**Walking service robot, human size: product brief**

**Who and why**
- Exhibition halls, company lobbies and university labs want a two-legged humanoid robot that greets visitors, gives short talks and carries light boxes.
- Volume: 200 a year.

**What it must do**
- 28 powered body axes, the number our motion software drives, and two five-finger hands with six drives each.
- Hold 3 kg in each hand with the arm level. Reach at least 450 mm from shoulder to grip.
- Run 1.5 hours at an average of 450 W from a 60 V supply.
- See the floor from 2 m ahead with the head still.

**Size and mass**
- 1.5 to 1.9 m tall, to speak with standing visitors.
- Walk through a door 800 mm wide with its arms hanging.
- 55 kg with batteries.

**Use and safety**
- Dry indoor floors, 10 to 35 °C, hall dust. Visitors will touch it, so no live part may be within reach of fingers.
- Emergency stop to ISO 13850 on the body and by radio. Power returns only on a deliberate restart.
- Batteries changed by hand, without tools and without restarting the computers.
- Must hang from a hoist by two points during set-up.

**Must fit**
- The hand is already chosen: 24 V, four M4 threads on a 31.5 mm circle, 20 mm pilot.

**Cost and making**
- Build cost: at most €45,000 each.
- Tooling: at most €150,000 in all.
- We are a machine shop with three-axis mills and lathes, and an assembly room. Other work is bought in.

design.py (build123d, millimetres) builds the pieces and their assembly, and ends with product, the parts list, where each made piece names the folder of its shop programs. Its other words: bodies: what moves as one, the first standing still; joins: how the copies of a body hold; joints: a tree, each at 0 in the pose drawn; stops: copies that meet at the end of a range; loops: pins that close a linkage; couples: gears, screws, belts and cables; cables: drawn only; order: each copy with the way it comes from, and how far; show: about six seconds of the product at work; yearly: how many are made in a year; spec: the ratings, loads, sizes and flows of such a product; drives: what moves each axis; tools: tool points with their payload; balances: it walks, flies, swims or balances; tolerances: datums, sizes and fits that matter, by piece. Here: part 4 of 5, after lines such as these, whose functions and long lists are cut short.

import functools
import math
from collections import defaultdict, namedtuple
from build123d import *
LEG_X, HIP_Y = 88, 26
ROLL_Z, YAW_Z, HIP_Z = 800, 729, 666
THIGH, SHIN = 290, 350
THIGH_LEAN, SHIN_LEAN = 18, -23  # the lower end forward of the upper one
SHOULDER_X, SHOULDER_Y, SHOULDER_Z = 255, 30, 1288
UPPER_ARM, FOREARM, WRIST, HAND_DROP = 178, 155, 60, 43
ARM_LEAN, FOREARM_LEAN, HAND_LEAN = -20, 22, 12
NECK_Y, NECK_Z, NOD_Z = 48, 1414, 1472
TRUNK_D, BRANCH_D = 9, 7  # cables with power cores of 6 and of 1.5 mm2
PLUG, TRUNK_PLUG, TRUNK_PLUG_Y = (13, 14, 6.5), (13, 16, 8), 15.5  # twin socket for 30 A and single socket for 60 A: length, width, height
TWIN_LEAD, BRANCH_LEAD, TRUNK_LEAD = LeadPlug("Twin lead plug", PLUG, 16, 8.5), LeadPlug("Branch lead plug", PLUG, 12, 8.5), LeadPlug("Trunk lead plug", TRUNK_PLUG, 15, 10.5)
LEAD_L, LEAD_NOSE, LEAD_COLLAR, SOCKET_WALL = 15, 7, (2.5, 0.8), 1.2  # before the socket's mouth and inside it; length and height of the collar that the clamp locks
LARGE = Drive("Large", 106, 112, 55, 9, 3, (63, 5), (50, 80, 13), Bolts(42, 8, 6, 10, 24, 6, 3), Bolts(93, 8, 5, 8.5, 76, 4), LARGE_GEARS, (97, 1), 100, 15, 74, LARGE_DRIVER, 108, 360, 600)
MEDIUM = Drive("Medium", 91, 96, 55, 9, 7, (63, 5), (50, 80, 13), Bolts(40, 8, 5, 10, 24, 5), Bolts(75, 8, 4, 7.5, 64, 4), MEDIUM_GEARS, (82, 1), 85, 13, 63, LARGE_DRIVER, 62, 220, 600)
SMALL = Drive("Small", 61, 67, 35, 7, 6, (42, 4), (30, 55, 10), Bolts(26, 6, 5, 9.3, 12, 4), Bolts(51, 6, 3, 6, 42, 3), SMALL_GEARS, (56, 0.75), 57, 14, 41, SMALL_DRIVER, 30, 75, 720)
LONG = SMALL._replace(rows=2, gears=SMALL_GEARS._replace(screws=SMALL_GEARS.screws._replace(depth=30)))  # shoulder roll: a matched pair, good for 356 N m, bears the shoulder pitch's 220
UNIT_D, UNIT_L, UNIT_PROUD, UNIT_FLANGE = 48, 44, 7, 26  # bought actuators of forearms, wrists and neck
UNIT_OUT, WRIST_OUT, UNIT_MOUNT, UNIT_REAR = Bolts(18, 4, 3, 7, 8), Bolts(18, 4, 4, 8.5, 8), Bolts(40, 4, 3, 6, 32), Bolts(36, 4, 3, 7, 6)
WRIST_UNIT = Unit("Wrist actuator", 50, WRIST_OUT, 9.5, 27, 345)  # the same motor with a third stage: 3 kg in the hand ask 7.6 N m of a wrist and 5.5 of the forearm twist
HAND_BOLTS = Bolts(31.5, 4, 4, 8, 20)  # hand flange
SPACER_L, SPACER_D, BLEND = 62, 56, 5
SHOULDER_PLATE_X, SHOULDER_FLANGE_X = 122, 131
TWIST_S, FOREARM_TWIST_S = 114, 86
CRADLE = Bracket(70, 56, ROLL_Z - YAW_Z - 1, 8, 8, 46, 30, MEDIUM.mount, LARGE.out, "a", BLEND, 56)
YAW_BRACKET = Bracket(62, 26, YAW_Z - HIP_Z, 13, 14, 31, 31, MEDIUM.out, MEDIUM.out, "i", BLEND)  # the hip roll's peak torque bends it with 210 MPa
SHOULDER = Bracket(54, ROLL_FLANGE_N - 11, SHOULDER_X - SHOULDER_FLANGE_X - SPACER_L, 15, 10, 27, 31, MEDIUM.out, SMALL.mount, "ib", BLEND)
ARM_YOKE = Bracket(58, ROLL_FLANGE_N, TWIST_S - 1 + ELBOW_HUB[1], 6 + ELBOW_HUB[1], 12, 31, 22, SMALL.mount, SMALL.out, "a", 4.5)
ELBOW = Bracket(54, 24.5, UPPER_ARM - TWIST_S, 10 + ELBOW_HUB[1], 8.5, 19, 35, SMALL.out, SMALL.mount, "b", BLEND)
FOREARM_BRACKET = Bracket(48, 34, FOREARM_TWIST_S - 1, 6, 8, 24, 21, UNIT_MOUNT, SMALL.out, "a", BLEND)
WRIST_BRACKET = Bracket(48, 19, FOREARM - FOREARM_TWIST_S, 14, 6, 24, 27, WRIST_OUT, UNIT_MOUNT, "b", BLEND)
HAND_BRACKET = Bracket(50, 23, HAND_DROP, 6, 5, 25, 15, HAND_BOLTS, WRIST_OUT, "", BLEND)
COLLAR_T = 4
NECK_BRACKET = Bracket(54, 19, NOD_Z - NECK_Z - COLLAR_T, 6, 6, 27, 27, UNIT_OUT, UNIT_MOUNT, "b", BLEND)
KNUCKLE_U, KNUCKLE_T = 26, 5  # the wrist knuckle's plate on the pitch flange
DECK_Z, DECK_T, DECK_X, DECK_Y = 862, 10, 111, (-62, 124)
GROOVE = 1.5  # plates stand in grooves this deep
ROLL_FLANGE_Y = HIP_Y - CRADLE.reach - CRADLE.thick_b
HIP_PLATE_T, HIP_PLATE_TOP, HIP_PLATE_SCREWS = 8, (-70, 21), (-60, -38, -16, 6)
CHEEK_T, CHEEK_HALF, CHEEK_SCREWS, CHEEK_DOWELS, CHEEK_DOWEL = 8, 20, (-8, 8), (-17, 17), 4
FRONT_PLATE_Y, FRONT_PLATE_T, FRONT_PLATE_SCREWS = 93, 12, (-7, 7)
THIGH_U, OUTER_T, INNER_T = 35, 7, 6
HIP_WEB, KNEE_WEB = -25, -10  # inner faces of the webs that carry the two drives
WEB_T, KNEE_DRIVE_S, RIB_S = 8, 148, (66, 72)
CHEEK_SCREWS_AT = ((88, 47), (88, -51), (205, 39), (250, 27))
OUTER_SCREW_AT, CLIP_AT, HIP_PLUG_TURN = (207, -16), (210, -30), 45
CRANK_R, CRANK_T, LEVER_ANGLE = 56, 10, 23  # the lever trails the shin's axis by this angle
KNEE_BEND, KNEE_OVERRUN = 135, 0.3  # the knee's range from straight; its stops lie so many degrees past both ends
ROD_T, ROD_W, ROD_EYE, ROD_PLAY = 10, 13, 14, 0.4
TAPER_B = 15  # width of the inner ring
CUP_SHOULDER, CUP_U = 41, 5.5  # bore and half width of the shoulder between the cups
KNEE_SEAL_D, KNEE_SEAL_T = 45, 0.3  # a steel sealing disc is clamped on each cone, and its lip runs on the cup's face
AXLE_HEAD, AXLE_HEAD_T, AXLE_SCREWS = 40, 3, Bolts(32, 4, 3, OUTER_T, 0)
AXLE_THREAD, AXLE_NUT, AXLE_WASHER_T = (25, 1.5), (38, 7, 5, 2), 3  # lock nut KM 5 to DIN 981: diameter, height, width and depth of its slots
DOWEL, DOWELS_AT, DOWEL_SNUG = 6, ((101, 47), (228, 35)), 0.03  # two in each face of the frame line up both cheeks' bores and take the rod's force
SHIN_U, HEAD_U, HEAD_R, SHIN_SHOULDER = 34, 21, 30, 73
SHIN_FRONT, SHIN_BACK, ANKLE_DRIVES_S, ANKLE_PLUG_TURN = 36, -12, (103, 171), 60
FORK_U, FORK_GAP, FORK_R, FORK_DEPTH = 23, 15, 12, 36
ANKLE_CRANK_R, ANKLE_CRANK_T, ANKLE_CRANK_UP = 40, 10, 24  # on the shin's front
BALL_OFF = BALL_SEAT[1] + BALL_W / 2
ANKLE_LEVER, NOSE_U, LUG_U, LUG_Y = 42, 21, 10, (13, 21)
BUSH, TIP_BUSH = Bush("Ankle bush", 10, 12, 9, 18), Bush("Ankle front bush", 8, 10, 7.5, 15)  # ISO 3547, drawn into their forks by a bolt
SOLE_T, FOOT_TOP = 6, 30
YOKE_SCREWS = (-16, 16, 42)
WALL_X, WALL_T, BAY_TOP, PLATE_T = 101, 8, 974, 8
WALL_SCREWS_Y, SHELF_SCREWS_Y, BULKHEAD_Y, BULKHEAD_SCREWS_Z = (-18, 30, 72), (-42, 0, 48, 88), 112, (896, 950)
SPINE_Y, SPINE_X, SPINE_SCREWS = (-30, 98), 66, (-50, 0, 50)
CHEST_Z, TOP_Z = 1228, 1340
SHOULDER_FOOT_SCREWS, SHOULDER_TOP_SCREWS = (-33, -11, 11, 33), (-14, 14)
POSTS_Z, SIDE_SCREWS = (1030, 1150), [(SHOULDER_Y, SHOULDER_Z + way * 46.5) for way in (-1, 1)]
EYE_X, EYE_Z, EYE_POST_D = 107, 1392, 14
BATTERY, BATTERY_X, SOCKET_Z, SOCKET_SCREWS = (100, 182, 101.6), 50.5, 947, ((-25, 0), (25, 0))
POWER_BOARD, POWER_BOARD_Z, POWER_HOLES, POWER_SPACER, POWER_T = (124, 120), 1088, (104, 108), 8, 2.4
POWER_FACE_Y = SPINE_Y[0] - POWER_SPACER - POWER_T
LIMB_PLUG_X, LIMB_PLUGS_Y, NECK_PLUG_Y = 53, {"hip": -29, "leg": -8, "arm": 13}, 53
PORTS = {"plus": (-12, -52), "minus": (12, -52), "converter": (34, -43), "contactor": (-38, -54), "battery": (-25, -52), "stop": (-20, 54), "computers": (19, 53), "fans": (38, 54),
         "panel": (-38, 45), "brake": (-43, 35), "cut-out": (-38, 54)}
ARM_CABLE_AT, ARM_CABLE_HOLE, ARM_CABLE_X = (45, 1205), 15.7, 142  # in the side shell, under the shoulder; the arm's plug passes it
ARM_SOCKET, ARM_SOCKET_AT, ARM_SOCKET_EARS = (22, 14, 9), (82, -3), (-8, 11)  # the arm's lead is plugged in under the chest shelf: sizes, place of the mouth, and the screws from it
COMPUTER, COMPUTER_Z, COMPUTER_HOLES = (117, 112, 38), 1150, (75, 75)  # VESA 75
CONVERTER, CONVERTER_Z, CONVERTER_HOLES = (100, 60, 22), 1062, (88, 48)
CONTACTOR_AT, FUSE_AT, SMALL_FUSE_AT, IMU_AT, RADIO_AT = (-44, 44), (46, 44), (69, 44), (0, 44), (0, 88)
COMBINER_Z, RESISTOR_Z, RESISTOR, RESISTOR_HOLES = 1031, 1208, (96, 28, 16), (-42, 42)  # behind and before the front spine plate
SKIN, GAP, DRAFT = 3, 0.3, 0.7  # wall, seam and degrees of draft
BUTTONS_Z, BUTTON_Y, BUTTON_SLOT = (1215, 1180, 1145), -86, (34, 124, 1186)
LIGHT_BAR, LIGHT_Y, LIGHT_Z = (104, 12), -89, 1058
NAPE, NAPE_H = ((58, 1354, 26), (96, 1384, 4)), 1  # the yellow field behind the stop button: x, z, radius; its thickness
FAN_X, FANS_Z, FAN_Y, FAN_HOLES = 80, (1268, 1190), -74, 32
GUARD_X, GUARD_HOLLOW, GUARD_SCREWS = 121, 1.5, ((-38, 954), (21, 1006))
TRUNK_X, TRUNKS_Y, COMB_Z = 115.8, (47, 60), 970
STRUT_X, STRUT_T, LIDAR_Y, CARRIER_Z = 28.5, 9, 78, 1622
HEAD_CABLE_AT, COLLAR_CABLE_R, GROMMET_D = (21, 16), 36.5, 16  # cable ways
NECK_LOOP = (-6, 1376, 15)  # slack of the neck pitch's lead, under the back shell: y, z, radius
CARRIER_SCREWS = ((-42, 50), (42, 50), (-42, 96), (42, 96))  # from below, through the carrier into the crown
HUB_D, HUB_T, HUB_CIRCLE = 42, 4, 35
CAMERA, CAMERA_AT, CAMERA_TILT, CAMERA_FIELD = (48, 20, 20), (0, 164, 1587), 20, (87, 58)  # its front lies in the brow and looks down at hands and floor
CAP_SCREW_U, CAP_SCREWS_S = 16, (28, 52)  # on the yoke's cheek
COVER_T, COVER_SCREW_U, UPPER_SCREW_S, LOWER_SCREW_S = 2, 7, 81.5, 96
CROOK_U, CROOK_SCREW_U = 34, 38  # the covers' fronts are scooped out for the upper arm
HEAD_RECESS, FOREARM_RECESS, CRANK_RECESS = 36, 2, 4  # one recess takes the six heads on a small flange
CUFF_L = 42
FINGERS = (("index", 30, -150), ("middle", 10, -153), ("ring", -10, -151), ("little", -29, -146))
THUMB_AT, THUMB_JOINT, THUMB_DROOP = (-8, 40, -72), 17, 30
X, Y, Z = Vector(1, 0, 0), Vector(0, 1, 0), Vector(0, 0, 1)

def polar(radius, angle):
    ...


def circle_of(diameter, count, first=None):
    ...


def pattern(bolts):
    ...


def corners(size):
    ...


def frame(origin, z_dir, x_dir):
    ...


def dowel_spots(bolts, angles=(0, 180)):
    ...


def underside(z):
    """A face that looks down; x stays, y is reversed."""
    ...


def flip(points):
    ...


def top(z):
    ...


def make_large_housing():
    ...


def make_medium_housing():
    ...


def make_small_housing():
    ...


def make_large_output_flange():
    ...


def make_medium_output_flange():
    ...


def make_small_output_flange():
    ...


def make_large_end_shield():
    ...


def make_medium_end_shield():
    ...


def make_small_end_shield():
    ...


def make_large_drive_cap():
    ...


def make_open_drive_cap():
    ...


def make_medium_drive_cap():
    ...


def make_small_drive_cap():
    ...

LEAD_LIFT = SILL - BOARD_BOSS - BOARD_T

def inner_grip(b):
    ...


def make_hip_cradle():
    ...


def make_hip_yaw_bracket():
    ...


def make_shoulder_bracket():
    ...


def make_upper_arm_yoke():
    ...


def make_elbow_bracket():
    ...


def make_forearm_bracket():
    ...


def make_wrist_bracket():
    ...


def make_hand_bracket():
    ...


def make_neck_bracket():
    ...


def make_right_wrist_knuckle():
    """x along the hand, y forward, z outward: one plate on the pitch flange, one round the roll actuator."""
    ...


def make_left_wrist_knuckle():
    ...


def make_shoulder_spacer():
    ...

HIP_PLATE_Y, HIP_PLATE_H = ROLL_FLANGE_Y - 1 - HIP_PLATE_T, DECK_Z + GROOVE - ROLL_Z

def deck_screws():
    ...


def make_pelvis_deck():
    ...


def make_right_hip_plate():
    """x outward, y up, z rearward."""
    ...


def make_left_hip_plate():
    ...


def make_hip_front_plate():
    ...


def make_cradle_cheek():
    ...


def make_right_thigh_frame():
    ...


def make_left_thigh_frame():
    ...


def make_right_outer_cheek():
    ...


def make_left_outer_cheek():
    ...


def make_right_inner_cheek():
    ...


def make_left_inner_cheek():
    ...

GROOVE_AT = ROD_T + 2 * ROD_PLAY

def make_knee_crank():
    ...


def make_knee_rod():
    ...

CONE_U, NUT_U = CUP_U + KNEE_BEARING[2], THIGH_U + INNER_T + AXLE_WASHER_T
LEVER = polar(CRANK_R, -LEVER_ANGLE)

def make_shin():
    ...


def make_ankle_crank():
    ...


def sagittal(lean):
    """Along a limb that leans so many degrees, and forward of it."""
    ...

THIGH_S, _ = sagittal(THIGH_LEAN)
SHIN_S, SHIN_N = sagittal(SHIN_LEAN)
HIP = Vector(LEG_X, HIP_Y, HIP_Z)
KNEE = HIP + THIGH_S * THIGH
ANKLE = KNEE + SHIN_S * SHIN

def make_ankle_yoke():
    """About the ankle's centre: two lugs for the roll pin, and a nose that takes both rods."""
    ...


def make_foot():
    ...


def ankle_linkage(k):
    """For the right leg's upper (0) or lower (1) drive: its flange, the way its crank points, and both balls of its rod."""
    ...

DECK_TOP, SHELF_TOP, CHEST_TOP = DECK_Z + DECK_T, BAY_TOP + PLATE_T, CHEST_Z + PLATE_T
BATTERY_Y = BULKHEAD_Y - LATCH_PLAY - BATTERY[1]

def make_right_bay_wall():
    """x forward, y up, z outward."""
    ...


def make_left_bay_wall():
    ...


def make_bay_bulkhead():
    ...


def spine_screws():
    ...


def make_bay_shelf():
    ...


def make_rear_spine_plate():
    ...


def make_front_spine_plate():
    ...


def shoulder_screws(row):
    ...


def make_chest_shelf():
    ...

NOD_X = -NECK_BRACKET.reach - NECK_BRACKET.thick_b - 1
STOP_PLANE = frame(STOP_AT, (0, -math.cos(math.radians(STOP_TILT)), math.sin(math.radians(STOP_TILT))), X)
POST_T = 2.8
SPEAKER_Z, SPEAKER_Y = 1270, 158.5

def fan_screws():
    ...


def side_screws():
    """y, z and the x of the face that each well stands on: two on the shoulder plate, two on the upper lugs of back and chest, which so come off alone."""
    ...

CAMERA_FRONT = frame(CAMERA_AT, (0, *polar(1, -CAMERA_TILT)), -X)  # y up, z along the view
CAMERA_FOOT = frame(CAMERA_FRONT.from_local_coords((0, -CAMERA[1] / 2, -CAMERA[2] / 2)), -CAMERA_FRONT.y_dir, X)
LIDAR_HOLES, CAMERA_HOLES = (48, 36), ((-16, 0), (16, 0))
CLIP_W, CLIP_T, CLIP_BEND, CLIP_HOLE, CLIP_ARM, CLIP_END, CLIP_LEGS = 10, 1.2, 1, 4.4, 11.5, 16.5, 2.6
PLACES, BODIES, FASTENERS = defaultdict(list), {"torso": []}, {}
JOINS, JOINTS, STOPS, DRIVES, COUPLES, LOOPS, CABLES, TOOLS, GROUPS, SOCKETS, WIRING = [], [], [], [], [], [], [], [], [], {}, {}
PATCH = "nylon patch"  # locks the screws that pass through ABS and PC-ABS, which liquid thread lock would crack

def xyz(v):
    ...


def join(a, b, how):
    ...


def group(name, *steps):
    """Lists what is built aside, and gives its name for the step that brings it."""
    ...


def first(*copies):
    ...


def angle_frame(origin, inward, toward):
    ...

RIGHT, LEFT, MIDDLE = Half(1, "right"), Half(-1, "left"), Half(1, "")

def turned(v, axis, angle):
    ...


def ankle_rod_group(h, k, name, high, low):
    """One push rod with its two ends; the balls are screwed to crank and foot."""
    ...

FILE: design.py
def foot(h):
    floor = frame((ANKLE.X, ANKLE.Y, 0), Z, X)
    plate, sole, yoke = h.put("Foot", floor, "foot", "x"), h.put("Sole", floor, "foot", "x"), h.put("Ankle yoke", frame(ANKLE, Z, X), "foot", "x")
    cross, pin = h.put("Ankle cross", frame(ANKLE, Z, X), "cross"), h.put("Ankle roll pin", frame(ANKLE, -Y, X), "cross")
    bushes = [h.put(bush.name, frame(ANKLE + Y * way * LUG_Y[0], Y * -way, X), "foot") for bush, way in ((TIP_BUSH, 1), (BUSH, -1))]
    for a, b, how in ((sole, plate, "glue"), (pin, cross, "press"), *((b, yoke, "press") for b in bushes)):
        join(a, b, how)
    return cross, group(h.called("foot"), first(yoke), *({**h.bring(b, Y), "path": [xyz(Y * -way * 9), xyz(Y * -way * 9 + Z * 30)]} for b, way in zip(bushes, (1, -1))),
                        h.bring(cross, Z), h.bring(pin, -Y, 50), h.bring(plate, -Z),
                        h.screws(frame(floor.origin + Z * (SOLE_T + 11), -Z, X), flip([(0, y) for y in YOKE_SCREWS]), 5, FOOT_TOP - SOLE_T - 11, "foot", 9), h.bring(sole, -Z))


def shin(h, lever):
    body, steps, motors, rods = h.put("Shin", frame(KNEE, X, SHIN_S), "shin", "z"), [], [], []
    across = lambda u, way=1: frame(KNEE + X * way * u, X * way, SHIN_S)
    between = h.put("Knee inner sleeve", across(-CUP_U), "thigh")
    bearings = [[h.put("Knee bearing outer ring", across(CUP_U, way), "shin"), h.put("Knee bearing inner ring", across(CONE_U - TAPER_B, way), "thigh")] for way in (1, -1)]
    bushes = [h.put(BUSH.name, frame(ANKLE + X * way * FORK_GAP, X * -way, Y), "shin") for way in (1, -1)]
    h.hinge("ankle pitch", "shin", "cross", ANKLE, X, (SHIN_LEAN - 39, SHIN_LEAN + 45))
    h.hinge("ankle roll", "cross", "foot", ANKLE, Y, (-15, 15))
    for k, name in enumerate(("upper ankle", "lower ankle")):
        hub, arm, high, low = ankle_linkage(k)
        h.hinge(f"{name} crank", "shin", f"{name} crank", hub, SHIN_N)
        mounted, motor, bolted = h.drive(f"{name} crank", SMALL, hub, SHIN_N, turned(SHIN_S, SHIN_N, -ANKLE_PLUG_TURN), arm, "shin", f"{name} crank", SHIN_N)
        steps += [*mounted, *h.wiring(f"{name} crank"), h.bring(h.put("Ankle crank", frame(hub, SHIN_N, arm), f"{name} crank"), SHIN_N), bolted(ANKLE_CRANK_T - CRANK_RECESS)]
        motors.append(motor)
        rods += ankle_rod_group(h, k, name, high, low)
    # both motors work both axes: in step they pitch the foot, against each other they roll it; one is named for each
    for joint, motor, other, arm in (("ankle pitch", motors[0], "ankle roll", ANKLE_LEVER), ("ankle roll", motors[1], "ankle pitch", NOSE_U + BALL_OFF)):
        h.driven(joint, motor, *(int(2 * t * min(arm / ANKLE_CRANK_R, 1)) for t in (SMALL.rated, SMALL.peak)), 600, **{"with": h.called(other)})
    cross, whole_foot = foot(h)
    pins_in = [h.put("Ankle pitch pin", frame(ANKLE, X * way, Y), "cross") for way in (1, -1)]
    pin = h.put("Knee pin", frame(KNEE + lever - X * HEAD_U, -X, SHIN_S), "shin")
    for a, b in (*((b[0], body) for b in bearings), *((b, body) for b in bushes), *((p, cross) for p in pins_in), (pin, body)):
        join(a, b, "press")
    return body, group(
        h.called("shin"), first(body), h.bring(pin, X, 70), h.bring(bearings[0], X), h.bring(between, -X), h.bring(bearings[1], -X),
        *({**h.bring(b, X), "path": [xyz(h(X * -way * 9)), xyz(h(X * -way * 9 + SHIN_S * 30))]} for b, way in zip(bushes, (1, -1))), steps,
        h.bring(whole_foot, -Z, 60), h.bring(pins_in[0], X), h.bring(pins_in[1], -X), rods)


def thigh(h):
    at = lambda s, u: HIP + THIGH_S * s + X * u
    across = lambda u, way=1: frame(at(0, u), X * way, THIGH_S)
    lever = SHIN_S * LEVER[0] + SHIN_N * LEVER[1]
    flex, hub = THIGH_LEAN - SHIN_LEAN, at(KNEE_DRIVE_S, KNEE_WEB - 1)
    body = h.put("Right thigh frame", across(0), "thigh", "z")
    outer, inner = h.put("Right outer cheek", across(THIGH_U), "thigh", "z"), h.put("Right inner cheek", across(-THIGH_U), "thigh", "z")
    h.hinge("hip pitch", "hip", "thigh", HIP, X, (-30 - THIGH_LEAN, 100 - THIGH_LEAN))
    hip_mounted, motor, hip_bolted = h.drive("hip pitch", MEDIUM, at(0, HIP_WEB - 1), -X, turned(-THIGH_S, X, -HIP_PLUG_TURN), Y, "thigh", "hip", X, -1)
    h.driven("hip pitch", motor, MEDIUM.rated, MEDIUM.peak, MEDIUM.speed)
    h.hinge("knee", "thigh", "shin", KNEE, -X, (-flex, KNEE_BEND - flex))
    h.hinge("knee crank", "thigh", "knee crank", hub, -X)
    h.hinge("knee rod", "knee crank", "knee rod", hub + lever, -X)
    LOOPS.append({"between": [h.called("knee rod"), h.called("shin")], "at": xyz(h(KNEE + lever - X * (HEAD_U + ROD_T / 2))), "axis": [1, 0, 0]})
    knee_mounted, motor, knee_bolted = h.drive("knee crank", LARGE, hub, -X, -THIGH_S, lever, "thigh", "knee crank", -X)
    h.driven("knee", motor, LARGE.rated, LARGE.peak, LARGE.speed)
    arm, eyes = h.put("Knee crank", frame(hub, -X, lever), "knee crank"), [frame(at(s, -HEAD_U) + lever, -X, THIGH_S) for s in (KNEE_DRIVE_S, THIGH)]
    link, bushes = h.put("Knee rod", eyes[0].offset(ROD_PLAY), "knee rod"), [h.put("Knee bush", eye.offset(ROD_PLAY), "knee rod") for eye in eyes]
    clips = [h.put("Circlip", eye.offset(GROOVE_AT + 0.05), holder) for eye, holder in zip(eyes, ("knee crank", "shin"))]
    steady = h.put("Knee bush", frame(at(KNEE_DRIVE_S, -THIGH_U), -X, THIGH_S), "thigh")
    for a, b in ((steady, inner), *((bush, link) for bush in bushes)):
        join(a, b, "press")
    clip_face = frame(across(THIGH_U + OUTER_T).from_local_coords(CLIP_AT), X, THIGH_S)
    dowels = [[h.put("Dowel", across(u).shift_origin(across(u).from_local_coords(p)), "thigh") for p in DOWELS_AT] for u in (-THIGH_U - INNER_T, THIGH_U - INNER_T)]
    for dowel in dowels[0] + dowels[1]:
        join(dowel, body, "press")
    shank, whole_shin = shin(h, lever)
    for bend, other in ((0, arm), (KNEE_BEND, shank)):
        STOPS.append({"joint": h.called("knee"), "at": bend - flex, "between": [body, other]})
    knee = lambda u, way=1: frame(KNEE + X * way * u, X * way, THIGH_S)
    on_axle = lambda piece, u, way: h.bring(h.put(piece, knee(u, way), "thigh"), -X, 100)
    whole = group(h.called("thigh"), first(body), h.bring(dowels[0], -X), h.bring(dowels[1], X), h.bring(outer, X),
                  h.screws(across(THIGH_U + OUTER_T - 4.2), [*CHEEK_SCREWS_AT, OUTER_SCREW_AT], 4, OUTER_T - 4.2, "thigh"), hip_mounted, knee_mounted, h.bring(arm, -X), knee_bolted(CRANK_T - 6.2),
                  h.bring(h.put("Knee axle", knee(0), "thigh"), X, 110), h.screws(knee(THIGH_U + OUTER_T + AXLE_HEAD_T), pattern(AXLE_SCREWS), AXLE_SCREWS.m, AXLE_HEAD_T, "thigh", OUTER_T, "Button screw"),
                  on_axle("Knee spacer", CONE_U + KNEE_SEAL_T, 1), on_axle("Knee bearing seal", CONE_U, 1), h.bring(whole_shin, -X, 120),
                  on_axle("Knee bearing seal", CONE_U, -1), on_axle("Knee spacer", CONE_U + KNEE_SEAL_T, -1),
                  h.bring(group(h.called("knee rod"), first(link), h.bring(bushes, -X)), -X), h.bring(clips, -X), h.bring(group(h.called("inner cheek"), first(inner), h.bring(steady, -X)), -X),
                  on_axle("Knee end washer", NUT_U - AXLE_WASHER_T, -1), on_axle("Knee axle nut, thread lock", NUT_U, -1),
                  h.screws(across(4.2 - THIGH_U - INNER_T, -1), flip(CHEEK_SCREWS_AT), 4, INNER_T - 4.2, "thigh"), h.wiring("hip pitch"), h.wiring("knee crank"),
                  h.bring(h.put("Cable clip", frame(clip_face.origin - clip_face.y_dir * CLIP_ARM, X, clip_face.y_dir), "thigh"), X), h.screws(clip_face.offset(CLIP_LEGS), [(0, 0)], 4, CLIP_LEGS, "thigh"))
    return [h.bring(whole, X, 120), hip_bolted(YAW_BRACKET.thick_b)]


def leg(h):
    on_axis = lambda y: Vector(LEG_X, y, ROLL_Z)
    plate = h.put("Right hip plate", frame(on_axis(HIP_PLATE_Y + HIP_PLATE_T), -Y, X), "torso", "x")
    roll_mounted, roll_bolted = h.axis("hip roll", LARGE, on_axis(ROLL_FLANGE_Y), Y, X, X, "torso", "cradle", -Y, (-23, 38))
    yaw_at = Vector(LEG_X, HIP_Y, YAW_Z)
    cradle = h.put("Hip cradle", angle_frame(yaw_at + Z, Z, -Y), "cradle", "x")
    yaw_mounted, yaw_bolted = h.axis("hip yaw", MEDIUM, yaw_at, -Z, X, Y, "cradle", "hip", Z, (-45, 45))
    cheek_face = frame(on_axis(HIP_Y + CRADLE.nose), Y, -X)
    cheek, journal = h.put("Cradle cheek", cheek_face, "cradle", "x"), h.put("Hip journal", cheek_face.offset(CHEEK_T), "cradle")
    front = h.put("Hip front plate", frame(on_axis(FRONT_PLATE_Y + FRONT_PLATE_T), -Y, X), "torso", "x")
    rings = h.bearing("Hip bearing", frame(on_axis(FRONT_PLATE_Y), Y, X), "torso", "cradle")
    for a, b in ((journal, cheek), (rings[0], front), (rings[1], journal)):
        join(a, b, "press")
    tongue = h.put("Hip yaw bracket", angle_frame(yaw_at, -Z, -X), "hip", "x")
    low = CRADLE.thick_a / 2 - CRADLE.rise
    pinned = group(h.called("cradle"), first(cradle), h.dowels(cheek_face, [(x, low) for x in CHEEK_DOWELS], CHEEK_DOWEL, cradle, "cradle"))
    return group(h.called("leg"), first(plate), roll_mounted, h.bring(pinned, Y), roll_bolted(CRADLE.thick_b), yaw_mounted,
                 h.bring(group(h.called("cradle cheek"), first(cheek), h.bring(journal, Y)), Y), h.screws(cheek_face.offset(CHEEK_T - 4.2), [(x, low) for x in CHEEK_SCREWS], 4, CHEEK_T - 4.2, "cradle"),
                 h.bring(group(h.called("hip front plate"), first(front), h.bring(rings, -Y)), Y), h.bring(tongue, -Z), yaw_bolted(inner_grip(YAW_BRACKET)), thigh(h),
                 h.wiring("hip yaw"), h.wiring("hip roll"))


ARM_S, ARM_N = sagittal(ARM_LEAN)
FORE_S, FORE_N = sagittal(FOREARM_LEAN)
HAND_S, HAND_N = sagittal(HAND_LEAN)
SHOULDER_AT = Vector(SHOULDER_X, SHOULDER_Y, SHOULDER_Z)
ELBOW_AT = SHOULDER_AT + ARM_S * UPPER_ARM
WRIST_AT = ELBOW_AT + FORE_S * FOREARM
KNUCKLE_AT = WRIST_AT + HAND_S * WRIST


def hand(h):
    wrist = frame(KNUCKLE_AT + HAND_S * HAND_DROP, -HAND_S, X)
    at = wrist.from_local_coords
    palm = h.put("Right palm", wrist, "hand", "x")
    unit = [h.put("Hand cuff", wrist, "hand", "x"), palm]
    for name, y, z in FINGERS:
        unit.append(h.put("Finger", frame(at((0, y, z)), -HAND_S, -HAND_N), f"{name} finger", "x"))
        h.hinge(f"{name} finger", "hand", f"{name} finger", at((0, y, z)), HAND_N, (0, 85))
        h.driven(f"{name} finger", [palm, unit[-1]], 0.4, 0.8, 150)
    base, knuckle = h.put("Thumb base", frame(at(THUMB_AT), -HAND_S, X), "thumb base", "x"), at(THUMB_AT) + HAND_N * THUMB_JOINT
    thumb = h.put("Thumb", frame(knuckle, -turned(HAND_N, X, -THUMB_DROOP), X), "thumb", "x")
    h.hinge("thumb swing", "hand", "thumb base", at(THUMB_AT), -HAND_S, (0, 90))
    h.hinge("thumb bend", "thumb base", "thumb", knuckle, -X, (-15, 40))
    h.driven("thumb swing", [palm, base], 0.5, 1, 150)
    h.driven("thumb bend", [base, thumb], 0.5, 1, 150)
    TOOLS.append({"on": palm, "at": xyz(h(at((-18, 0, -110)))), "payload_kg": 3})
    holder = h.put("Hand bracket", angle_frame(wrist.origin, -HAND_S, -HAND_N), "hand", "x")
    return group(h.called("hand"), first(*unit, base, thumb), h.bring(holder, -HAND_S), h.bolt(wrist, HAND_BOLTS, HAND_BRACKET.thick_a, "hand"))


def covers(h, name, body, s, b, front_u):
    steps = [h.bring(MIDDLE.put(f"{name} {'A' if way * h.side > 0 else 'B'}", frame(h(ELBOW_AT), -FORE_S, X), h.called(body)), X * way, 70) for way in (1, -1)]
    return steps + [h.screws(frame(ELBOW_AT + FORE_S * s + FORE_N * way * (b.width / 2 + 6), FORE_N * way, X), [(u, 0), (-u, 0)], 3, 6, body, 6.5) for way, u in ((1, front_u), (-1, COVER_SCREW_U))]


def arm(h):
    """Gives the steps for the shoulder drive, which sits in the frame, and those for all that follows it."""
    flange_at = Vector(SHOULDER_FLANGE_X, SHOULDER_Y, SHOULDER_Z)
    pitch_mounted, pitch_bolted = h.axis("shoulder pitch", MEDIUM, flange_at, X, -Y, ARM_S, "torso", "shoulder", X, (-160 - ARM_LEAN, 170 - ARM_LEAN))
    roll_mounted, roll_bolted = h.axis("shoulder roll", LONG, SHOULDER_AT + ARM_N * ARM_YOKE.reach, ARM_N, turned(ARM_S, ARM_N, 60), X, "shoulder", "upper arm", -ARM_N, (-22, 140))
    twist_at, turn_at, bend = SHOULDER_AT + ARM_S * TWIST_S, ELBOW_AT + FORE_S * FOREARM_TWIST_S, FOREARM_LEAN - ARM_LEAN
    twist_mounted, twist_bolted = h.axis("arm twist", SMALL, twist_at, ARM_S, -ARM_N, ARM_N, "upper arm", "elbow", ARM_S, (-150, 150), ARM_YOKE.thick_a)
    elbow_mounted, elbow_bolted = h.axis("elbow", SMALL, ELBOW_AT + X * FOREARM_BRACKET.reach, X, -ARM_N, FORE_N, "elbow", "forearm", X, (-15 - bend, 131 - bend))
    turn_mounted, turn_bolted = h.actuator("forearm twist", turn_at, FORE_S, -FORE_N, X, "forearm", "wrist", FORE_S, (-150, 150), kind=WRIST_UNIT)
    tilt = HAND_LEAN - FOREARM_LEAN
    nod_mounted, nod_bolted = h.actuator("wrist pitch", WRIST_AT + X * KNUCKLE_U, X, -FORE_N, HAND_S, "wrist", "knuckle", X, (-40 - tilt, 40 - tilt), kind=WRIST_UNIT)
    wave_mounted, wave_bolted = h.actuator("wrist roll", KNUCKLE_AT - HAND_N * HAND_BRACKET.reach, -HAND_N, -X, X, "knuckle", "hand", HAND_N, (-35, 65), kind=WRIST_UNIT)
    forearm = group(h.called("forearm"), first(h.put("Forearm bracket", angle_frame(turn_at - FORE_S, -FORE_S, X), "forearm", "x")), turn_mounted)
    knuckle = group(h.called("knuckle"), first(h.put("Right wrist knuckle", frame(WRIST_AT, X, HAND_S), "knuckle", "z")), wave_mounted)
    whole = group(h.called("arm"), first(h.put("Upper arm yoke", angle_frame(SHOULDER_AT + ARM_S * ARM_YOKE.rise, -ARM_S, ARM_N), "upper arm", "x")), twist_mounted, h.wiring("arm twist"),
                  h.bring(h.put("Elbow bracket", angle_frame(twist_at, ARM_S, X), "elbow", "x"), ARM_S), twist_bolted(ELBOW.thick_a), elbow_mounted, h.wiring("elbow"),
                  h.bring(forearm, X, 100), elbow_bolted(FOREARM_BRACKET.thick_b - FOREARM_RECESS),
                  h.bring(h.put("Wrist bracket", angle_frame(turn_at, FORE_S, X), "wrist", "x"), FORE_S), turn_bolted(WRIST_BRACKET.thick_a), nod_mounted,
                  h.bring(knuckle, X, 80), nod_bolted(KNUCKLE_T), h.bring(hand(h), -HAND_N, 150), wave_bolted(HAND_BRACKET.thick_b),
                  covers(h, "Elbow cover", "forearm", UPPER_SCREW_S, FOREARM_BRACKET, CROOK_SCREW_U), covers(h, "Wrist cover", "wrist", LOWER_SCREW_S, WRIST_BRACKET, COVER_SCREW_U))
    cheek = frame(SHOULDER_AT + ARM_N * (ARM_YOKE.reach + ARM_YOKE.thick_b + 4), ARM_N, X)
    spacer = h.put("Shoulder spacer", root := frame(flange_at, X, ARM_S), "shoulder")
    pinned = group(h.called("shoulder spacer"), first(spacer), h.dowels(root.offset(SPACER_L), dowel_spots(MEDIUM.out), MEDIUM.out.dowel, spacer, "shoulder"))
    return pitch_mounted, [h.bring(pinned, X, 80),
                           h.bring(h.put("Shoulder bracket", angle_frame(flange_at + X * SPACER_L, X, ARM_N), "shoulder", "x"), X), pitch_bolted(SPACER_L + inner_grip(SHOULDER)), roll_mounted,
                           h.bring(whole, ARM_N, 150), roll_bolted(ARM_YOKE.thick_b), h.wiring("shoulder roll"), h.bring(h.put("Right shoulder cap", frame(SHOULDER_AT, -ARM_S, X), "upper arm", "x"), X, 90),
                           h.screws(cheek, [(CAP_SCREW_U, s) for s in CAP_SCREWS_S], 3, 4, "upper arm")]


def head(m):
    """Gives the steps for the neck's first actuator, which sits on the top plate, and those for all above it."""
    neck, nod = Vector(0, NECK_Y, NECK_Z), Vector(NOD_X, NECK_Y, NOD_Z)
    yaw_mounted, yaw_bolted = m.actuator("neck yaw", neck, Z, -Y, X, "torso", "neck", Z, (-90, 90), False)
    nod_mounted, nod_bolted = m.actuator("neck pitch", nod, -X, -Y, Y, "neck", "head", X, (-30, 30))
    loop, crown = m.put("Head frame", Plane.XY, "head"), m.put("Head crown", Plane.XY, "head")
    hub, idler = m.put("Neck hub", frame(nod, -X, Y), "head"), m.put("Neck idler", frame((0, NECK_Y, NOD_Z), X, Y), "head")
    under = lambda y: frame((0, y, CARRIER_Z), Z, X)
    sensors = group("sensors", first(m.put("Sensor carrier", top(CARRIER_Z), "head")), m.bring([m.put(p, under(LIDAR_Y), "head") for p in ("Lidar body", "Lidar window")], -Z),
                    m.screws(top(CARRIER_Z + 2), [(x, LIDAR_Y + y) for x, y in corners(LIDAR_HOLES)], 3, 2, "head", 5))
    pane, camera, view = m.put("Camera window", CAMERA_FRONT.offset(1.5), "head"), m.put("Depth camera", CAMERA_FRONT, "head"), CAMERA_FRONT.z_dir
    join(pane, loop, "glue")
    into_hood = lambda copy, back: {**m.bring(copy, Z), "path": [xyz(view * -back), xyz(view * -back + Z * 60)]}
    whole = group("head", first(loop), into_hood(pane, 14), into_hood(camera, 8), m.screws(CAMERA_FOOT.offset(3), CAMERA_HOLES, 3, 3, "head", 6),
                  m.bring(sensors, Z, 90), m.bring(crown, Z, 120), m.tappers(underside(CARRIER_Z - 3), flip(CARRIER_SCREWS), 13, "head"))
    flanges = [m.tappers(frame((way * (STRUT_X + STRUT_T + HUB_T), NECK_Y, NOD_Z), X * way, Y), circle_of(HUB_CIRCLE, 4), 13, "head") for way in (-1, 1)]
    caps = [m.put("Neck cap", frame((way * (STRUT_X + STRUT_T), NECK_Y, NOD_Z), X * way, Y), "head") for way in (-1, 1)]
    for cone, disc in zip(caps, (hub, idler)):
        join(cone, disc, "press")
    collar = m.put("Neck collar", frame(neck, Z, X), "neck")
    grommets = [m.put("Grommet", frame(neck + Y * way * COLLAR_CABLE_R + Z * COLLAR_T, Z, X), "neck") for way in (-1, 1)]
    for grommet in grommets:
        join(grommet, collar, "press")
    return yaw_mounted, [m.bring(collar, Z), m.bring(grommets, Z), m.bring(m.put("Neck bracket", angle_frame(neck + Z * COLLAR_T, Z, -X), "neck"), Z),
                         yaw_bolted(COLLAR_T + NECK_BRACKET.thick_a), *nod_mounted, m.bring(whole, Z, 120), m.bring(hub, -X), nod_bolted(NOD_X + STRUT_X + STRUT_T + HUB_T - 3.2), m.bring(idler, X), *flanges,
                         m.bring(caps[0], -X), m.bring(caps[1], X)]

def power_sockets():
    """The power board's sockets for limbs and neck: where each stands, and the plug that it takes."""
    face = frame((0, POWER_FACE_Y, POWER_BOARD_Z), -Y, X)
    spots = *(((side * LIMB_PLUG_X, y), X * side, TRUNK_LEAD) for side in (-1, 1) for y in LIMB_PLUGS_Y.values()), ((0, NECK_PLUG_Y), Z, BRANCH_LEAD)
    return [(frame(face.from_local_coords(p), -Y, way), lead) for p, way, lead in spots]


def electronics(m):
    """The two spine plates with what they carry."""
    rear, front = (frame((0, y, 0), -Y, X) for y in (SPINE_Y[0], SPINE_Y[1] + PLATE_T))
    ahead = lambda y, z: frame((0, y, z), Y, -X)
    behind = lambda y, z: frame((0, y, z), -Y, X)
    board = behind(SPINE_Y[0] - POWER_SPACER, POWER_BOARD_Z)
    card = m.put("Power board", board, "torso")
    plugs = [m.put("Trunk plug" if lead is TRUNK_LEAD else "Drive plug", at, "torso") for at, lead in power_sockets()]
    for plug in plugs:
        join(plug, card, "solder")
    spacers = [m.put("Board spacer", rear.shift_origin((x, SPINE_Y[0], POWER_BOARD_Z + z)), "torso") for x, z in corners(POWER_HOLES)]
    return (group("rear spine", first(m.put("Rear spine plate", rear.offset(-PLATE_T), "torso")), m.bring(m.put("Motion computer", ahead(SPINE_Y[0] + PLATE_T, COMPUTER_Z), "torso"), Y),
                  m.screws(behind(SPINE_Y[0], COMPUTER_Z), corners(COMPUTER_HOLES), 4, PLATE_T, "torso", 8), m.bring(spacers, -Y), m.bring(group("power board", first(card), m.bring(plugs, -Y)), -Y),
                  m.screws(board.offset(POWER_T), corners(POWER_HOLES), 3, POWER_SPACER + POWER_T, "torso", 7.5)),
            group("front spine", first(m.put("Front spine plate", front, "torso")), m.bring(m.put("Vision computer", behind(SPINE_Y[1], COMPUTER_Z), "torso"), -Y),
                  m.screws(ahead(SPINE_Y[1] + PLATE_T, COMPUTER_Z), corners(COMPUTER_HOLES), 4, PLATE_T, "torso", 8),
                  m.bring(m.put("Converter", ahead(SPINE_Y[1] + PLATE_T, CONVERTER_Z), "torso"), Y), m.screws(ahead(SPINE_Y[1] + PLATE_T + 3, CONVERTER_Z), corners(CONVERTER_HOLES), 3, 3, "torso", 8),
                  m.bring(m.put("Brake resistor", ahead(SPINE_Y[1] + PLATE_T, RESISTOR_Z), "torso"), Y),
                  m.screws(ahead(SPINE_Y[1] + PLATE_T + 3, RESISTOR_Z), [(x, 0) for x in RESISTOR_HOLES], 3, 3, "torso", 8),
                  m.bring(m.put("Pack combiner", frame((0, SPINE_Y[1], COMBINER_Z), -Y, Z), "torso"), -Y), m.screws(behind(SPINE_Y[1] - 3, COMBINER_Z), [(-19, 0), (19, 0)], 3, 3, "torso", 8)))


def footed_unit(m, piece, at, z, x_dir=X, **lock):
    plane = frame((*at, z), Z, x_dir)
    return [m.bring(m.put(piece, plane, "torso"), Z, 60), m.screws(plane.offset(3), [(0, -19), (0, 19)], 3, 3, "torso", 8, **lock)]


ARM_SOCKET_PLANE = frame((*ARM_SOCKET_AT, CHEST_Z), -Z, Y)


def upper_frame(m, shoulder_drives, neck_actuator):
    rear, front = electronics(m)
    plates = [group(h.called("shoulder plate"), first(h.put("Shoulder plate", frame((SHOULDER_PLATE_X, SHOULDER_Y, SHOULDER_Z), X, Y), "torso", "x")), steps, h.wiring("shoulder pitch"))
              for h, steps in shoulder_drives]
    ears = [(ARM_SOCKET_EARS[0], way * ARM_SOCKET_EARS[1]) for way in (-1, 1)]
    tails = [[h.bring(h.put("Arm socket", ARM_SOCKET_PLANE, "torso"), -Z, 15), h.screws(ARM_SOCKET_PLANE.offset(3), ears, 3, 3, "torso", 8)] for h, _ in shoulder_drives]
    roof, eyes = TOP_Z + PLATE_T, [(side * EYE_X, NECK_Y) for side in (-1, 1)]
    lid = group("top plate", first(m.put("Top plate", top(TOP_Z), "torso")), m.bring(m.put("Neck riser", frame((0, NECK_Y, roof), Z, X), "torso"), Z), neck_actuator,
                m.screws(frame((0, NECK_Y, TOP_Z), -Z, X), pattern(UNIT_REAR), 3, NECK_Z - UNIT_L - TOP_Z, "torso"),
                m.bring([m.put("Lifting post", frame((*p, roof), Z, X), "torso") for p in eyes], Z), m.screws(underside(TOP_Z), flip(eyes), 6, PLATE_T, "torso"))
    return group("upper frame", first(m.put("Bay shelf", top(BAY_TOP), "torso")),
                 *(footed_unit(m, piece, at, SHELF_TOP) for piece, at in (("Contactor", CONTACTOR_AT), ("Main fuse", FUSE_AT), ("Auxiliary fuse", SMALL_FUSE_AT), ("Inertial unit", IMU_AT))),
                 m.bring(rear, Z, 150), m.bring(front, Z, 150), m.screws(underside(BAY_TOP + 4.2), flip(spine_screws()), 4, PLATE_T - GROOVE - 4.2, "torso"),
                 m.bring(m.put("Chest shelf", top(CHEST_Z), "torso"), Z), m.screws(top(CHEST_TOP - 4.2), spine_screws(), 4, PLATE_T - GROOVE - 4.2, "torso"),
                 footed_unit(m, "Stop receiver", RADIO_AT, CHEST_TOP, Y, lock=PATCH), *(m.bring(p, Z, 120) for p in plates),
                 m.screws(underside(CHEST_Z + 4.2), flip(shoulder_screws(SHOULDER_FOOT_SCREWS)), 4, PLATE_T - 4.2, "torso", 7.5), *tails,
                 m.bring(lid, Z), m.screws(top(roof - 4.2), shoulder_screws(SHOULDER_TOP_SCREWS), 4, PLATE_T - 4.2, "torso", 7.5))


def shells(m):
    back, chest = m.put("Back shell", Plane.XY, "torso"), m.put("Chest shell", Plane.XY, "torso")
    behind = lambda x, y, z: frame((x, y, z), -Y, X)
    bar, speaker = m.put("Light bar", behind(0, LIGHT_Y, LIGHT_Z), "torso"), m.put("Loudspeaker", frame((0, SPEAKER_Y + 2, SPEAKER_Z), Y, X), "torso")
    join(bar, back, "glue")
    join(field := m.put("Stop field", Plane.XY, "torso"), back, "glue")
    join(speaker, chest, "glue")
    buttons = [behind(0, BUTTON_Y, z) for z in BUTTONS_Z]
    fitted = group("back shell", first(back), m.bring(bar, -Y), m.bring([m.put(piece, p, "torso") for piece, p in zip(("Main button", "Push button", "Push button"), buttons)], -Y),
                   m.bring([m.put("Panel nut", p.offset(-SKIN - 3), "torso") for p in buttons], Y),
                   m.bring(field, STOP_PLANE.z_dir - Y),
                   m.bring([m.put(p, STOP_PLANE.offset(NAPE_H), "torso") for p in ("Emergency stop button body", "Emergency stop button head")], STOP_PLANE.z_dir),
                   m.bring(m.put("Panel nut", STOP_PLANE.offset(-SKIN - 3), "torso"), -STOP_PLANE.z_dir),
                   m.bring([m.put("Fan", behind(side * FAN_X, FAN_Y + 10, z), "torso") for side in (-1, 1) for z in FANS_Z], Y),
                   m.tappers(frame((0, FAN_Y + 10, 0), Y, X), flip(fan_screws()), 16, "torso"))
    side, steps = lambda x: frame((x, 0, 0), X, Y), []
    through = lambda h, wells, grip: [h.screws(side(x + SKIN), [(y, z)], 3, grip, "torso", lock=PATCH) for y, z, x in wells]
    for h in (LEFT, RIGHT):
        panel, grommet = h.put("Right side shell", Plane.XY, "torso", "x"), h.put("Grommet", frame((ARM_CABLE_X, *ARM_CABLE_AT), X, Y), "torso")
        join(grommet, panel, "press")
        steps += [h.bring(panel, X, 170), *through(h, side_screws()[:2], SKIN),
                  h.bring(h.put(BRANCH_LEAD.name, ARM_SOCKET_PLANE, "torso"), Y, LEAD_NOSE + 3), h.bring(grommet, X)]
    steps += [m.bring(fitted, -Y, 200), m.bring(group("chest shell", first(chest), m.bring(speaker, -Y)), Y, 200)]
    for h in (LEFT, RIGHT):
        steps += [h.screws(side(SPINE_X + POST_T + 0.2), [(y + PLATE_T / 2, POSTS_Z[0]) for y in SPINE_Y], 3, POST_T + 0.2, "torso", lock=PATCH), *through(h, side_screws()[2:], SKIN + POST_T + 0.3),
                  h.bring(h.put("Right hip guard", side(WALL_X + WALL_T), "torso", "z"), X), h.screws(side(GUARD_X + 2), GUARD_SCREWS, 3, GUARD_X + 2 - WALL_X - WALL_T, "torso", 8, "Button screw")]
    return steps + [m.bring([m.put("Lifting eye", frame((side * EYE_X, NECK_Y, EYE_Z), Z, X), "torso") for side in (-1, 1)], Z)]


def robot(m=MIDDLE):
    halves, wall_face = (LEFT, RIGHT), frame((WALL_X + WALL_T - 4.2, 0, 0), X, Y)
    deck = m.put("Pelvis deck", top(DECK_Z), "torso")
    walls = [h.put("Right bay wall", frame((WALL_X, 0, 0), X, Y), "torso", "z") for h in halves]
    legs, arms = [leg(h) for h in halves], [arm(h) for h in halves]
    neck_actuator, head_steps = head(m)
    bulkhead, shelf = m.put("Bay bulkhead", frame((0, BULKHEAD_Y + PLATE_T, 0), -Y, X), "torso"), "Bay shelf-1"
    socket_face = frame((BATTERY_X, BULKHEAD_Y + PLATE_T, SOCKET_Z), Y, X)
    sockets = [h.put("Battery socket", socket_face, "torso") for h in halves]
    packs = [h.put("Battery pack", frame((BATTERY_X, BATTERY_Y, DECK_TOP), Z, X), "torso", "x") for h in halves]
    for pack in packs:
        join(pack, shelf, "snap")  # the pack's own sprung latch, which the ring pull draws in
    steps = [first(deck), m.bring(walls, Z), m.screws(underside(DECK_Z + 4.2), flip([(side * (WALL_X + WALL_T / 2), y) for side in (-1, 1) for y in WALL_SCREWS_Y]), 4, DECK_T - 4.2, "torso"),
             *(h.bring(whole, -Z, 60) for h, whole in zip(halves, legs)), m.screws(top(DECK_TOP - 5.2), deck_screws(), 5, DECK_T - GROOVE - 5.2, "torso", 9),
             m.bring(bulkhead, Y), m.bring(sockets, Y), *(h.screws(socket_face.offset(5), SOCKET_SCREWS, 3, 5, "torso", PLATE_T) for h in halves),
             m.bring(upper_frame(m, [(h, a[0]) for h, a in zip(halves, arms)], neck_actuator), Z, 80),
             *(h.screws(wall_face, [(y, BAY_TOP + PLATE_T / 2) for y in SHELF_SCREWS_Y] + [(BULKHEAD_Y + PLATE_T / 2, z) for z in BULKHEAD_SCREWS_Z], 4, WALL_T - 4.2, "torso") for h in halves),
             *(m.bring(m.put(lead.name, at.shift_origin(at.origin + at.x_dir * PLUG[0] / 2), "torso"), at.x_dir, LEAD_NOSE + 3) for at, lead in power_sockets()),
             *shells(m), *head_steps, *(step for a in arms for item in a[1] for step in (item if isinstance(item, list) else [item])), m.bring(packs, -Y, 200)]
    return GROUPS + steps


ORDER = robot()


# Rails
#   60 V (67 V full), 30 A, 160 A for a second: each battery pack > its ideal diode in the combiner > main fuse, 80 A > contactor > power board, on 10 mm2
#     the power board fuses each trunk (6 mm2, 60 A plugs): hip 40 A, leg 60 A, arm 30 A; and with 5 A each (0.5 mm2) the neck and a core to each forearm's three actuators
#     each large driver board fuses its branch (1.5 mm2, 30 A plugs) to the small drives with 15 A
#     braking: from 70.5 V the power board's chopper, which lives on the bus itself, puts 35 A (2.5 kW) into the brake resistor, through a 40 A fuse, a 60 A plug and 2.5 mm2
#   60 V, 4 A, ahead of the contactor: auxiliary fuse, 7.5 A, beside the main fuse > 1 mm2 > power board, whose transistors switch the converter and the pre-charge
#     pre-charge: through two PTC resistors; the contactor closes only on a charged bus and a whole chopper fuse, and a bus that stays low for 0.6 s drops the stop relay
#   24 V, 4 A: converter > stop relay on the power board > 3 A fuses > a core in each arm's chain > hand
#   12 V, 10 A: converter > power board > both computers; the vision computer feeds lidar, camera and loudspeaker
#   12 V, 1 A: the power board's own step-down > fans, light bar, stop receiver, stop relay, contactor coil
# Drives: each has its driver board, which reads both encoders and plugs on to the stator's pins; there are no brakes
#   crest of the phase current, rated and peak: large 24 and 79 A, medium 14 and 48 A (large driver board); small 8 and 20 A (driver board)
#   hip: hip yaw > hip roll;  leg: hip pitch > knee > upper ankle > lower ankle;  neck: neck yaw > neck pitch
#   arm: shoulder pitch > arm socket > shoulder roll > arm twist > elbow > wrist pitch > wrist roll > hand, with a short stub from the elbow to the forearm twist
# CAN FD: four lines, each with 120 ohms at both ends: hip roll to lower ankle (twice), neck pitch to left hand, power board to right hand
# Buttons: main, start and mode. One contact each of stop button, stop receiver and the brake resistor's thermal switch holds the stop relay, which feeds the contactor's coil and the hands. Once it has dropped, only the
#   start button picks it up, through the contactor's mirror contact. The second contacts of button and receiver go to the motion computer, which shuts every bridge. The inertial unit is on that computer.
PLUG_Y = POWER_FACE_Y - PLUG[2] / 2


def on(body, *points):
    return [(body, p) for p in points]


def limb_plug(name):
    return "torso", (LIMB_PLUG_X + PLUG[0] / 2 + LEAD_L, POWER_FACE_Y - LEAD_LIFT - TRUNK_LEAD.height / 2, POWER_BOARD_Z + LIMB_PLUGS_Y[name]), X


def port(name, heading, shift=0):
    x, y = PORTS[name]
    return "torso", (x + shift, PLUG_Y - 1, POWER_BOARD_Z + y), heading


def leg_cables(h):
    """The leg's trunk has a loop of 385 mm from the comb to the hip pitch drive, and the ankles' lead one of 242 mm from the clip, over the knee's axis: both stay slack at every end of the ranges."""
    trunk = lambda y: [("torso", (TRUNK_X, y, COMB_Z + z), -Z) for z in (5, -5)]
    one, other, twin = TRUNK_PLUG_Y, -TRUNK_PLUG_Y, BRANCH_D / 2
    clip = [("thigh", frame(HIP, X, THIGH_S).from_local_coords((CLIP_AT[0] + s, CLIP_AT[1] - CLIP_ARM, THIGH_U + OUTER_T + CLIP_T + 0.1 + BRANCH_D / 2)), THIGH_S) for s in (-6, 6)]
    h.cable(TRUNK_D, limb_plug("hip"), ("torso", (95, -39, 1064), (16, 13, 9)), ("torso", (104, -21, 1074), (1, 24, 11)), ("torso", (104, 12, 1073), (6, 29, -14)),
            ("torso", (110, 37, 1044), (3, 11, -21)), ("torso", (114, 46, 1009), (3, 3, -30)), *trunk(TRUNKS_Y[0]),
            *on("torso", (112, 54, 910), (124, 67, 882), (158, 78, 865), (173, 73, 849)), *on("cradle", (175, 59, 829), (165, 49, 818)), *h.enters("hip yaw", other))
    h.cable(TRUNK_D, limb_plug("leg"), *on("torso", (90, -42, 1082), (102, -30, 1087), (107, -12, 1092), (107, 18, 1089), (107, 42, 1075), (108, 52, 1061), (112, 61, 1028)), *trunk(TRUNKS_Y[1]),
            *on("torso", (114, 84, 900), (129, 143, 862)), ("cradle", (160, 173, 829)), ("hip", (180, 163, 790)), ("thigh", (168, 114, 751)), *h.enters("hip pitch", one))
    h.cable(TRUNK_D, *h.leaves("hip yaw", one), ("cradle", (188, -7, 810)), *on("torso", (212, -55, 799), (188, -103, 788)), *h.enters("hip roll", one))
    h.cable(TRUNK_D, *h.leaves("hip pitch", other), *on("thigh", (153, 58, 738), (168, 87, 733), (177, 100, 702), (168, 79, 631)), *h.enters("knee crank", one))
    h.cable(BRANCH_D, *h.leaves("knee crank"), *on("thigh", (155, 33, 608), (149, 9, 612), (142, -14, 595), (137, -19, 562), (134, 11, 500)), *clip,
            ("thigh", (143, 94, 383)), *on("shin", (159, 98, 328), (164, 70, 294), (149, 42, 285)), *h.enters("upper ankle crank", -twin))
    h.cable(BRANCH_D, *h.leaves("upper ankle crank", twin), *on("shin", (166, 21, 261), (167, 13, 243), (152, 7, 228)), *h.enters("lower ankle crank", -twin))


def arm_cables(h):
    """Each loop is long enough to wrap round its link at the ends of the range."""
    (y, z), one, other = ARM_CABLE_AT, BRANCH_D / 2, -BRANCH_D / 2
    h.cable(TRUNK_D, limb_plug("arm"), *on("torso", (102, -44, 1111), (116, -42, 1145), (105, -50, 1187), (65, -63, 1236), (50, -49, 1262)), *h.enters("shoulder pitch", TRUNK_PLUG_Y))
    coupled = lambda x: ("torso", ARM_SOCKET_PLANE.from_local_coords((x, 0, LEAD_LIFT + BRANCH_LEAD.height / 2)), Y)
    h.cable(BRANCH_D, *h.leaves("shoulder pitch"), *on("torso", (55, -44, 1281), (74, -58, 1257), (82, -50, 1233)), coupled(-ARM_SOCKET[0]))
    h.cable(BRANCH_D, coupled(LEAD_L), ("torso", (94, 38, 1216)),
            ("torso", (128, y, z), X), ("torso", (148, y, z), X), ("torso", (195, 34, 1186)), *on("shoulder", (211, 4, 1167), (206, -31, 1172), (192, -48, 1204), (191, -34, 1246)), *h.enters("shoulder roll", other))
    h.cable(BRANCH_D, *h.leaves("shoulder roll", one), *on("shoulder", (182, -34, 1256), (178, -66, 1241), (196, -90, 1240)), *on("upper arm", (223, -94, 1251), (245, -71, 1266)), *h.enters("arm twist", one))
    h.cable(BRANCH_D, *h.leaves("arm twist", other), *on("upper arm", (243, -82, 1250), (214, -111, 1227)), *on("elbow", (187, -141, 1197), (185, -140, 1169)), *h.enters("elbow", other))
    h.cable(BRANCH_D, *h.leaves("elbow", one), *on("elbow", (209, -114, 1132), (190, -150, 1083)), ("forearm", (191, -128, 1018)), ("wrist", (226, -48, 964)), *h.enters("wrist pitch", -2.4))
    h.cable(4, h.behind("elbow"), *on("elbow", (190, -69, 1124), (185, -78, 1098)), *on("forearm", (206, -82, 1073), (243, -64, 1065)), *h.enters("forearm twist"))
    h.cable(4, *h.leaves("wrist pitch", 3.5), ("wrist", (219, -17, 945)), *on("knuckle", (190, 1, 922), (196, 43, 921)), *h.enters("wrist roll", -3))
    h.cable(4, *h.leaves("wrist roll", 3), ("knuckle", (199, 61, 914)), *on("hand", (183, 58, 888), (199, 54, 861)), ("hand", KNUCKLE_AT + HAND_S * (HAND_DROP + CUFF_L / 2) - X * UNIT_D / 2, X))


def head_cables(m):
    """The leads that pass the collar have their slack inside the torso, and slide in its grommets as the head turns and nods."""
    rear, front = (NECK_Y + way * COLLAR_CABLE_R for way in (-1, 1))
    loop = [Vector(-3, *NECK_LOOP[:2]) + Vector(0, *polar(NECK_LOOP[2], -60 - 45 * k)) for k in range(5)]
    m.cable(4.5, ("torso", (0, POWER_FACE_Y - LEAD_LIFT - BRANCH_LEAD.height / 2, POWER_BOARD_Z + NECK_PLUG_Y + PLUG[0] / 2 + LEAD_L), Z), *on("torso", (14, -46, 1205), (21, -46, 1290), (18, -20, 1355)), *m.enters("neck yaw", 3))
    m.cable(4, *m.leaves("neck yaw", -3), *on("torso", *loop, (-1, 5, 1398)), ("neck", (0, rear, NECK_Z + 2), Z), ("neck", (8, 2, 1455)), *m.enters("neck pitch"))
    for shift, *end in ((-2.2, *on("head", (17, 30, 1636), (7, 61, 1642)), ("head", (0, LIDAR_Y, CARRIER_Z), -Z)), (2.2, *on("head", (25, 32, 1637), (17, 75, 1646), (4, 108, 1637), (0, 136, 1626)), ("head", CAMERA_FRONT.from_local_coords((0, CAMERA[1] / 2, 4 - CAMERA[2])), -Z))):
        m.cable(4, ("torso", (shift, SPINE_Y[1] - COMPUTER[2], 1198), -Y), *on("torso", (shift, 40, 1214), (shift, 22, 1262), (shift, 52, 1302), (shift, 88, 1335), (shift, 92, 1380)), ("neck", (shift, front, NECK_Z + 2), Z),
                ("neck", (8 + shift, 84, 1480)), ("head", (20 + shift, 44, 1535)), ("head", (HEAD_CABLE_AT[0] + shift, HEAD_CABLE_AT[1], 1600), Z), *end)


def torso_cables(m):
    def wire(d, *stops, finish="black rubber"):
        m.cable(d, *(s if isinstance(s[0], str) else ("torso", s) for s in stops), finish=finish)

    fuse, contactor, red = Vector(*FUSE_AT, SHELF_TOP + 24), Vector(*CONTACTOR_AT, SHELF_TOP + 50), "red plastic"
    for side in (-1, 1):
        socket = lambda x: [("torso", (side * x, BULKHEAD_Y + PLATE_T + 2.7, z), Z) for z in (959, 984)]
        wire(5, *socket(BATTERY_X - 6), (side * 44, 106, 1007), (side * 38, 88, 1016), ("torso", (side * 14, SPINE_Y[1] - 14, COMBINER_Z), X * -side), finish=red)
        wire(5, *socket(BATTERY_X - 13), (side * 28, 106, 1004), (side * 14, 60, 1004), (side * 14, 0, 1006), (12 + 3 * side, -30, 1008), port("minus", Z, 3 * side))
        wire(3, port("fans", Z, 3 * side), (38 + 3 * side, -50, 1156), (side * 40, -60, 1176 - 4 * side), ("torso", (side * (FAN_X - 20), FAN_Y + 5, FANS_Z[1]), X * side))
        wire(3, ("torso", (side * FAN_X, FAN_Y + 5, FANS_Z[1] + 20), Z), ("torso", (side * FAN_X, FAN_Y + 5, FANS_Z[0] - 20), Z))
    wire(6, ("torso", fuse - Y * 6, Z), (25, 42, 1050), (-20, 50, 1060), ("torso", contactor + Y * 7, -Z), finish=red)
    wire(6, ("torso", contactor - Y * 7, Z), (-58, 3, 1060), (-61, -15, 1025), (-26, -19, 1003), port("plus", Z), finish=red)
    small_fuse = Vector(*SMALL_FUSE_AT, SHELF_TOP + 20)
    wire(6, ("torso", (0, SPINE_Y[1] - 22, COMBINER_Z), -Y), (23, 49, 1033), ("torso", fuse + Vector(-3, 8, 0), -Z), finish=red)
    wire(3, ("torso", fuse + Vector(4, 8, 0), Z), (60, 44, 1019), ("torso", small_fuse - Y * 8, -Z), finish=red)
    wire(3, ("torso", small_fuse - Y * 14 - Z * 8, -Y), (44, 4, 1012), (-4, -18, 1018), (-22, -38, 1020), port("battery", Z), finish=red)
    resistor = lambda z: ("torso", (12 - RESISTOR[0] / 2, SPINE_Y[1] + PLATE_T + 11, RESISTOR_Z + z), X)
    wire(6, port("brake", -Y), (-66, -70, 1130), (-90, -44, 1134), (-86, 36, 1138), (-92, 90, 1180), (-68, 115, 1205), resistor(0))
    wire(2, port("cut-out", Z), (-50, -44, 1168), (-78, -20, 1184), (-82, 90, 1208), (-62, 116, 1216), resistor(8))
    wire(3, ("torso", contactor - Y * 14 - Z * 28, -Y), (-42, 0, 1014), (-42, -26, 1014), port("contactor", Z, -3))
    wire(5, port("converter", -Z), (36, -34, 1008), (60, 16, 1021), (64, 59, 1051), (34, 86, 1060), ("torso", (24, SPINE_Y[1] + PLATE_T, CONVERTER_Z), Y))
    half, computers = COMPUTER[0] / 2, (SPINE_Y[0] + PLATE_T + 20, SPINE_Y[1] - 20)
    wire(5, port("computers", Z, -3), (40, -36, 1170), (71, -55, 1172), (113, -10, 1157), ("torso", (half, computers[0], 1168), -X))
    wire(4, port("computers", Z, 3), (40, -40, 1174), (74, -34, 1176), (90, 20, 1160), (80, 68, 1138), ("torso", (half, computers[1], 1132), -X))
    wire(4, ("torso", (-half, computers[0], 1170), -X), (-84, 38, 1170), ("torso", (-half, computers[1], 1170), X), finish="blue plastic")
    wire(3, ("torso", (*IMU_AT, SHELF_TOP + 14), Z), (-2, 24, 1036), ("torso", (0, computers[0], COMPUTER_Z - COMPUTER[1] / 2), Z))
    wire(3, ("torso", (half, computers[1], 1190), X), (76, 104, 1205), (40, 132, 1255), ("torso", (0, SPEAKER_Y - 3.5, SPEAKER_Z), Y))
    wire(3, port("stop", Z, 2), (-16, -46, 1200), (-12, -34, 1290), (-4, -22, 1318), ("torso", STOP_PLANE.from_local_coords((0, 0, NAPE_H - 28)), STOP_PLANE.z_dir))
    wire(3, port("stop", Z, -2), (-24, -42, 1200), (-24, -36, 1244), (-16, 20, 1252), (-4, 56, 1249), ("torso", (RADIO_AT[0], RADIO_AT[1] - 13, CHEST_TOP + 12), Y))
    for k, z in enumerate(BUTTONS_Z):
        wire(2, port("panel", Z, 2 * k - 2), (-28, -50, z - 4 - 6 * (2 - k)), (-10, -52, z - 1), ("torso", (0, BUTTON_Y + 24, z), -Y))
    wire(3, port("panel", -Y, -5), (-36, -63, 1095), (-32, -67, 1066), ("torso", (-30, LIGHT_Y + 9, LIGHT_Z), -Y))


for half in (LEFT, RIGHT):
    leg_cables(half)
    arm_cables(half)
head_cables(MIDDLE)
torso_cables(MIDDLE)


def placed(piece, shape):
    return [at * shape for at in PLACES[piece]]


if __name__ == "__main__":
    assembly = Compound(children=[
        *placed("Pelvis deck", make_pelvis_deck()),  # Pelvis deck
        *placed("Large housing", make_large_housing()),  # Large housing
        *placed("Large output flange", make_large_output_flange()),  # Large output flange
        *placed("Large end shield", make_large_end_shield()),  # Large end shield
        *placed("Large drive cap", make_large_drive_cap()),  # Large drive cap
        *placed("Medium housing", make_medium_housing()),  # Medium housing
        *placed("Medium output flange", make_medium_output_flange()),  # Medium output flange
        *placed("Medium end shield", make_medium_end_shield()),  # Medium end shield
        *placed("Medium drive cap", make_medium_drive_cap()),  # Medium drive cap
        *placed("Small housing", make_small_housing()),  # Small housing
        *placed("Small output flange", make_small_output_flange()),  # Small output flange
        *placed("Small end shield", make_small_end_shield()),  # Small end shield
        *placed("Small drive cap", make_small_drive_cap()),  # Small drive cap
        *placed("Left hip plate", make_left_hip_plate()),  # Left hip plate
        *placed("Right hip plate", make_right_hip_plate()),  # Right hip plate
        *placed("Left thigh frame", make_left_thigh_frame()),  # Left thigh frame
        *placed("Right thigh frame", make_right_thigh_frame()),  # Right thigh frame
        *placed("Left outer cheek", make_left_outer_cheek()),  # Left outer cheek
        *placed("Right outer cheek", make_right_outer_cheek()),  # Right outer cheek
        *placed("Left inner cheek", make_left_inner_cheek()),  # Left inner cheek
        *placed("Right inner cheek", make_right_inner_cheek()),  # Right inner cheek
        *placed("Left wrist knuckle", make_left_wrist_knuckle()),  # Left wrist knuckle
        *placed("Right wrist knuckle", make_right_wrist_knuckle()),  # Right wrist knuckle
        *placed("Hip cradle", make_hip_cradle()),  # Hip cradle
        *placed("Cradle cheek", make_cradle_cheek()),  # Cradle cheek
        *placed("Hip front plate", make_hip_front_plate()),  # Hip front plate
        *placed("Hip yaw bracket", make_hip_yaw_bracket()),  # Hip yaw bracket
        *placed("Knee crank", make_knee_crank()),  # Knee crank
        *placed("Knee rod", make_knee_rod()),  # Knee rod
        *placed("Shin", make_shin()),  # Shin
        *placed("Ankle crank", make_ankle_crank()),  # Ankle crank
        *placed("Ankle yoke", make_ankle_yoke()),  # Ankle yoke
        *placed("Foot", make_foot()),  # Foot
        *placed("Shoulder spacer", make_shoulder_spacer()),  # Shoulder spacer
        *placed("Shoulder bracket", make_shoulder_bracket()),  # Shoulder bracket
        *placed("Upper arm yoke", make_upper_arm_yoke()),  # Upper arm yoke
        *placed("Elbow bracket", make_elbow_bracket()),  # Elbow bracket
        *placed("Forearm bracket", make_forearm_bracket()),  # Forearm bracket
        *placed("Wrist bracket", make_wrist_bracket()),  # Wrist bracket
        *placed("Neck bracket", make_neck_bracket()),  # Neck bracket
        *placed("Hand bracket", make_hand_bracket()),  # Hand bracket
        *placed("Left bay wall", make_left_bay_wall()),  # Left bay wall
        *placed("Right bay wall", make_right_bay_wall()),  # Right bay wall
        *placed("Open drive cap", make_open_drive_cap()),  # Open drive cap
        *placed("Bay bulkhead", make_bay_bulkhead()),  # Bay bulkhead
        *placed("Bay shelf", make_bay_shelf()),  # Bay shelf
        *placed("Rear spine plate", make_rear_spine_plate()),  # Rear spine plate
        *placed("Front spine plate", make_front_spine_plate()),  # Front spine plate
        *placed("Chest shelf", make_chest_shelf()),  # Chest shelf
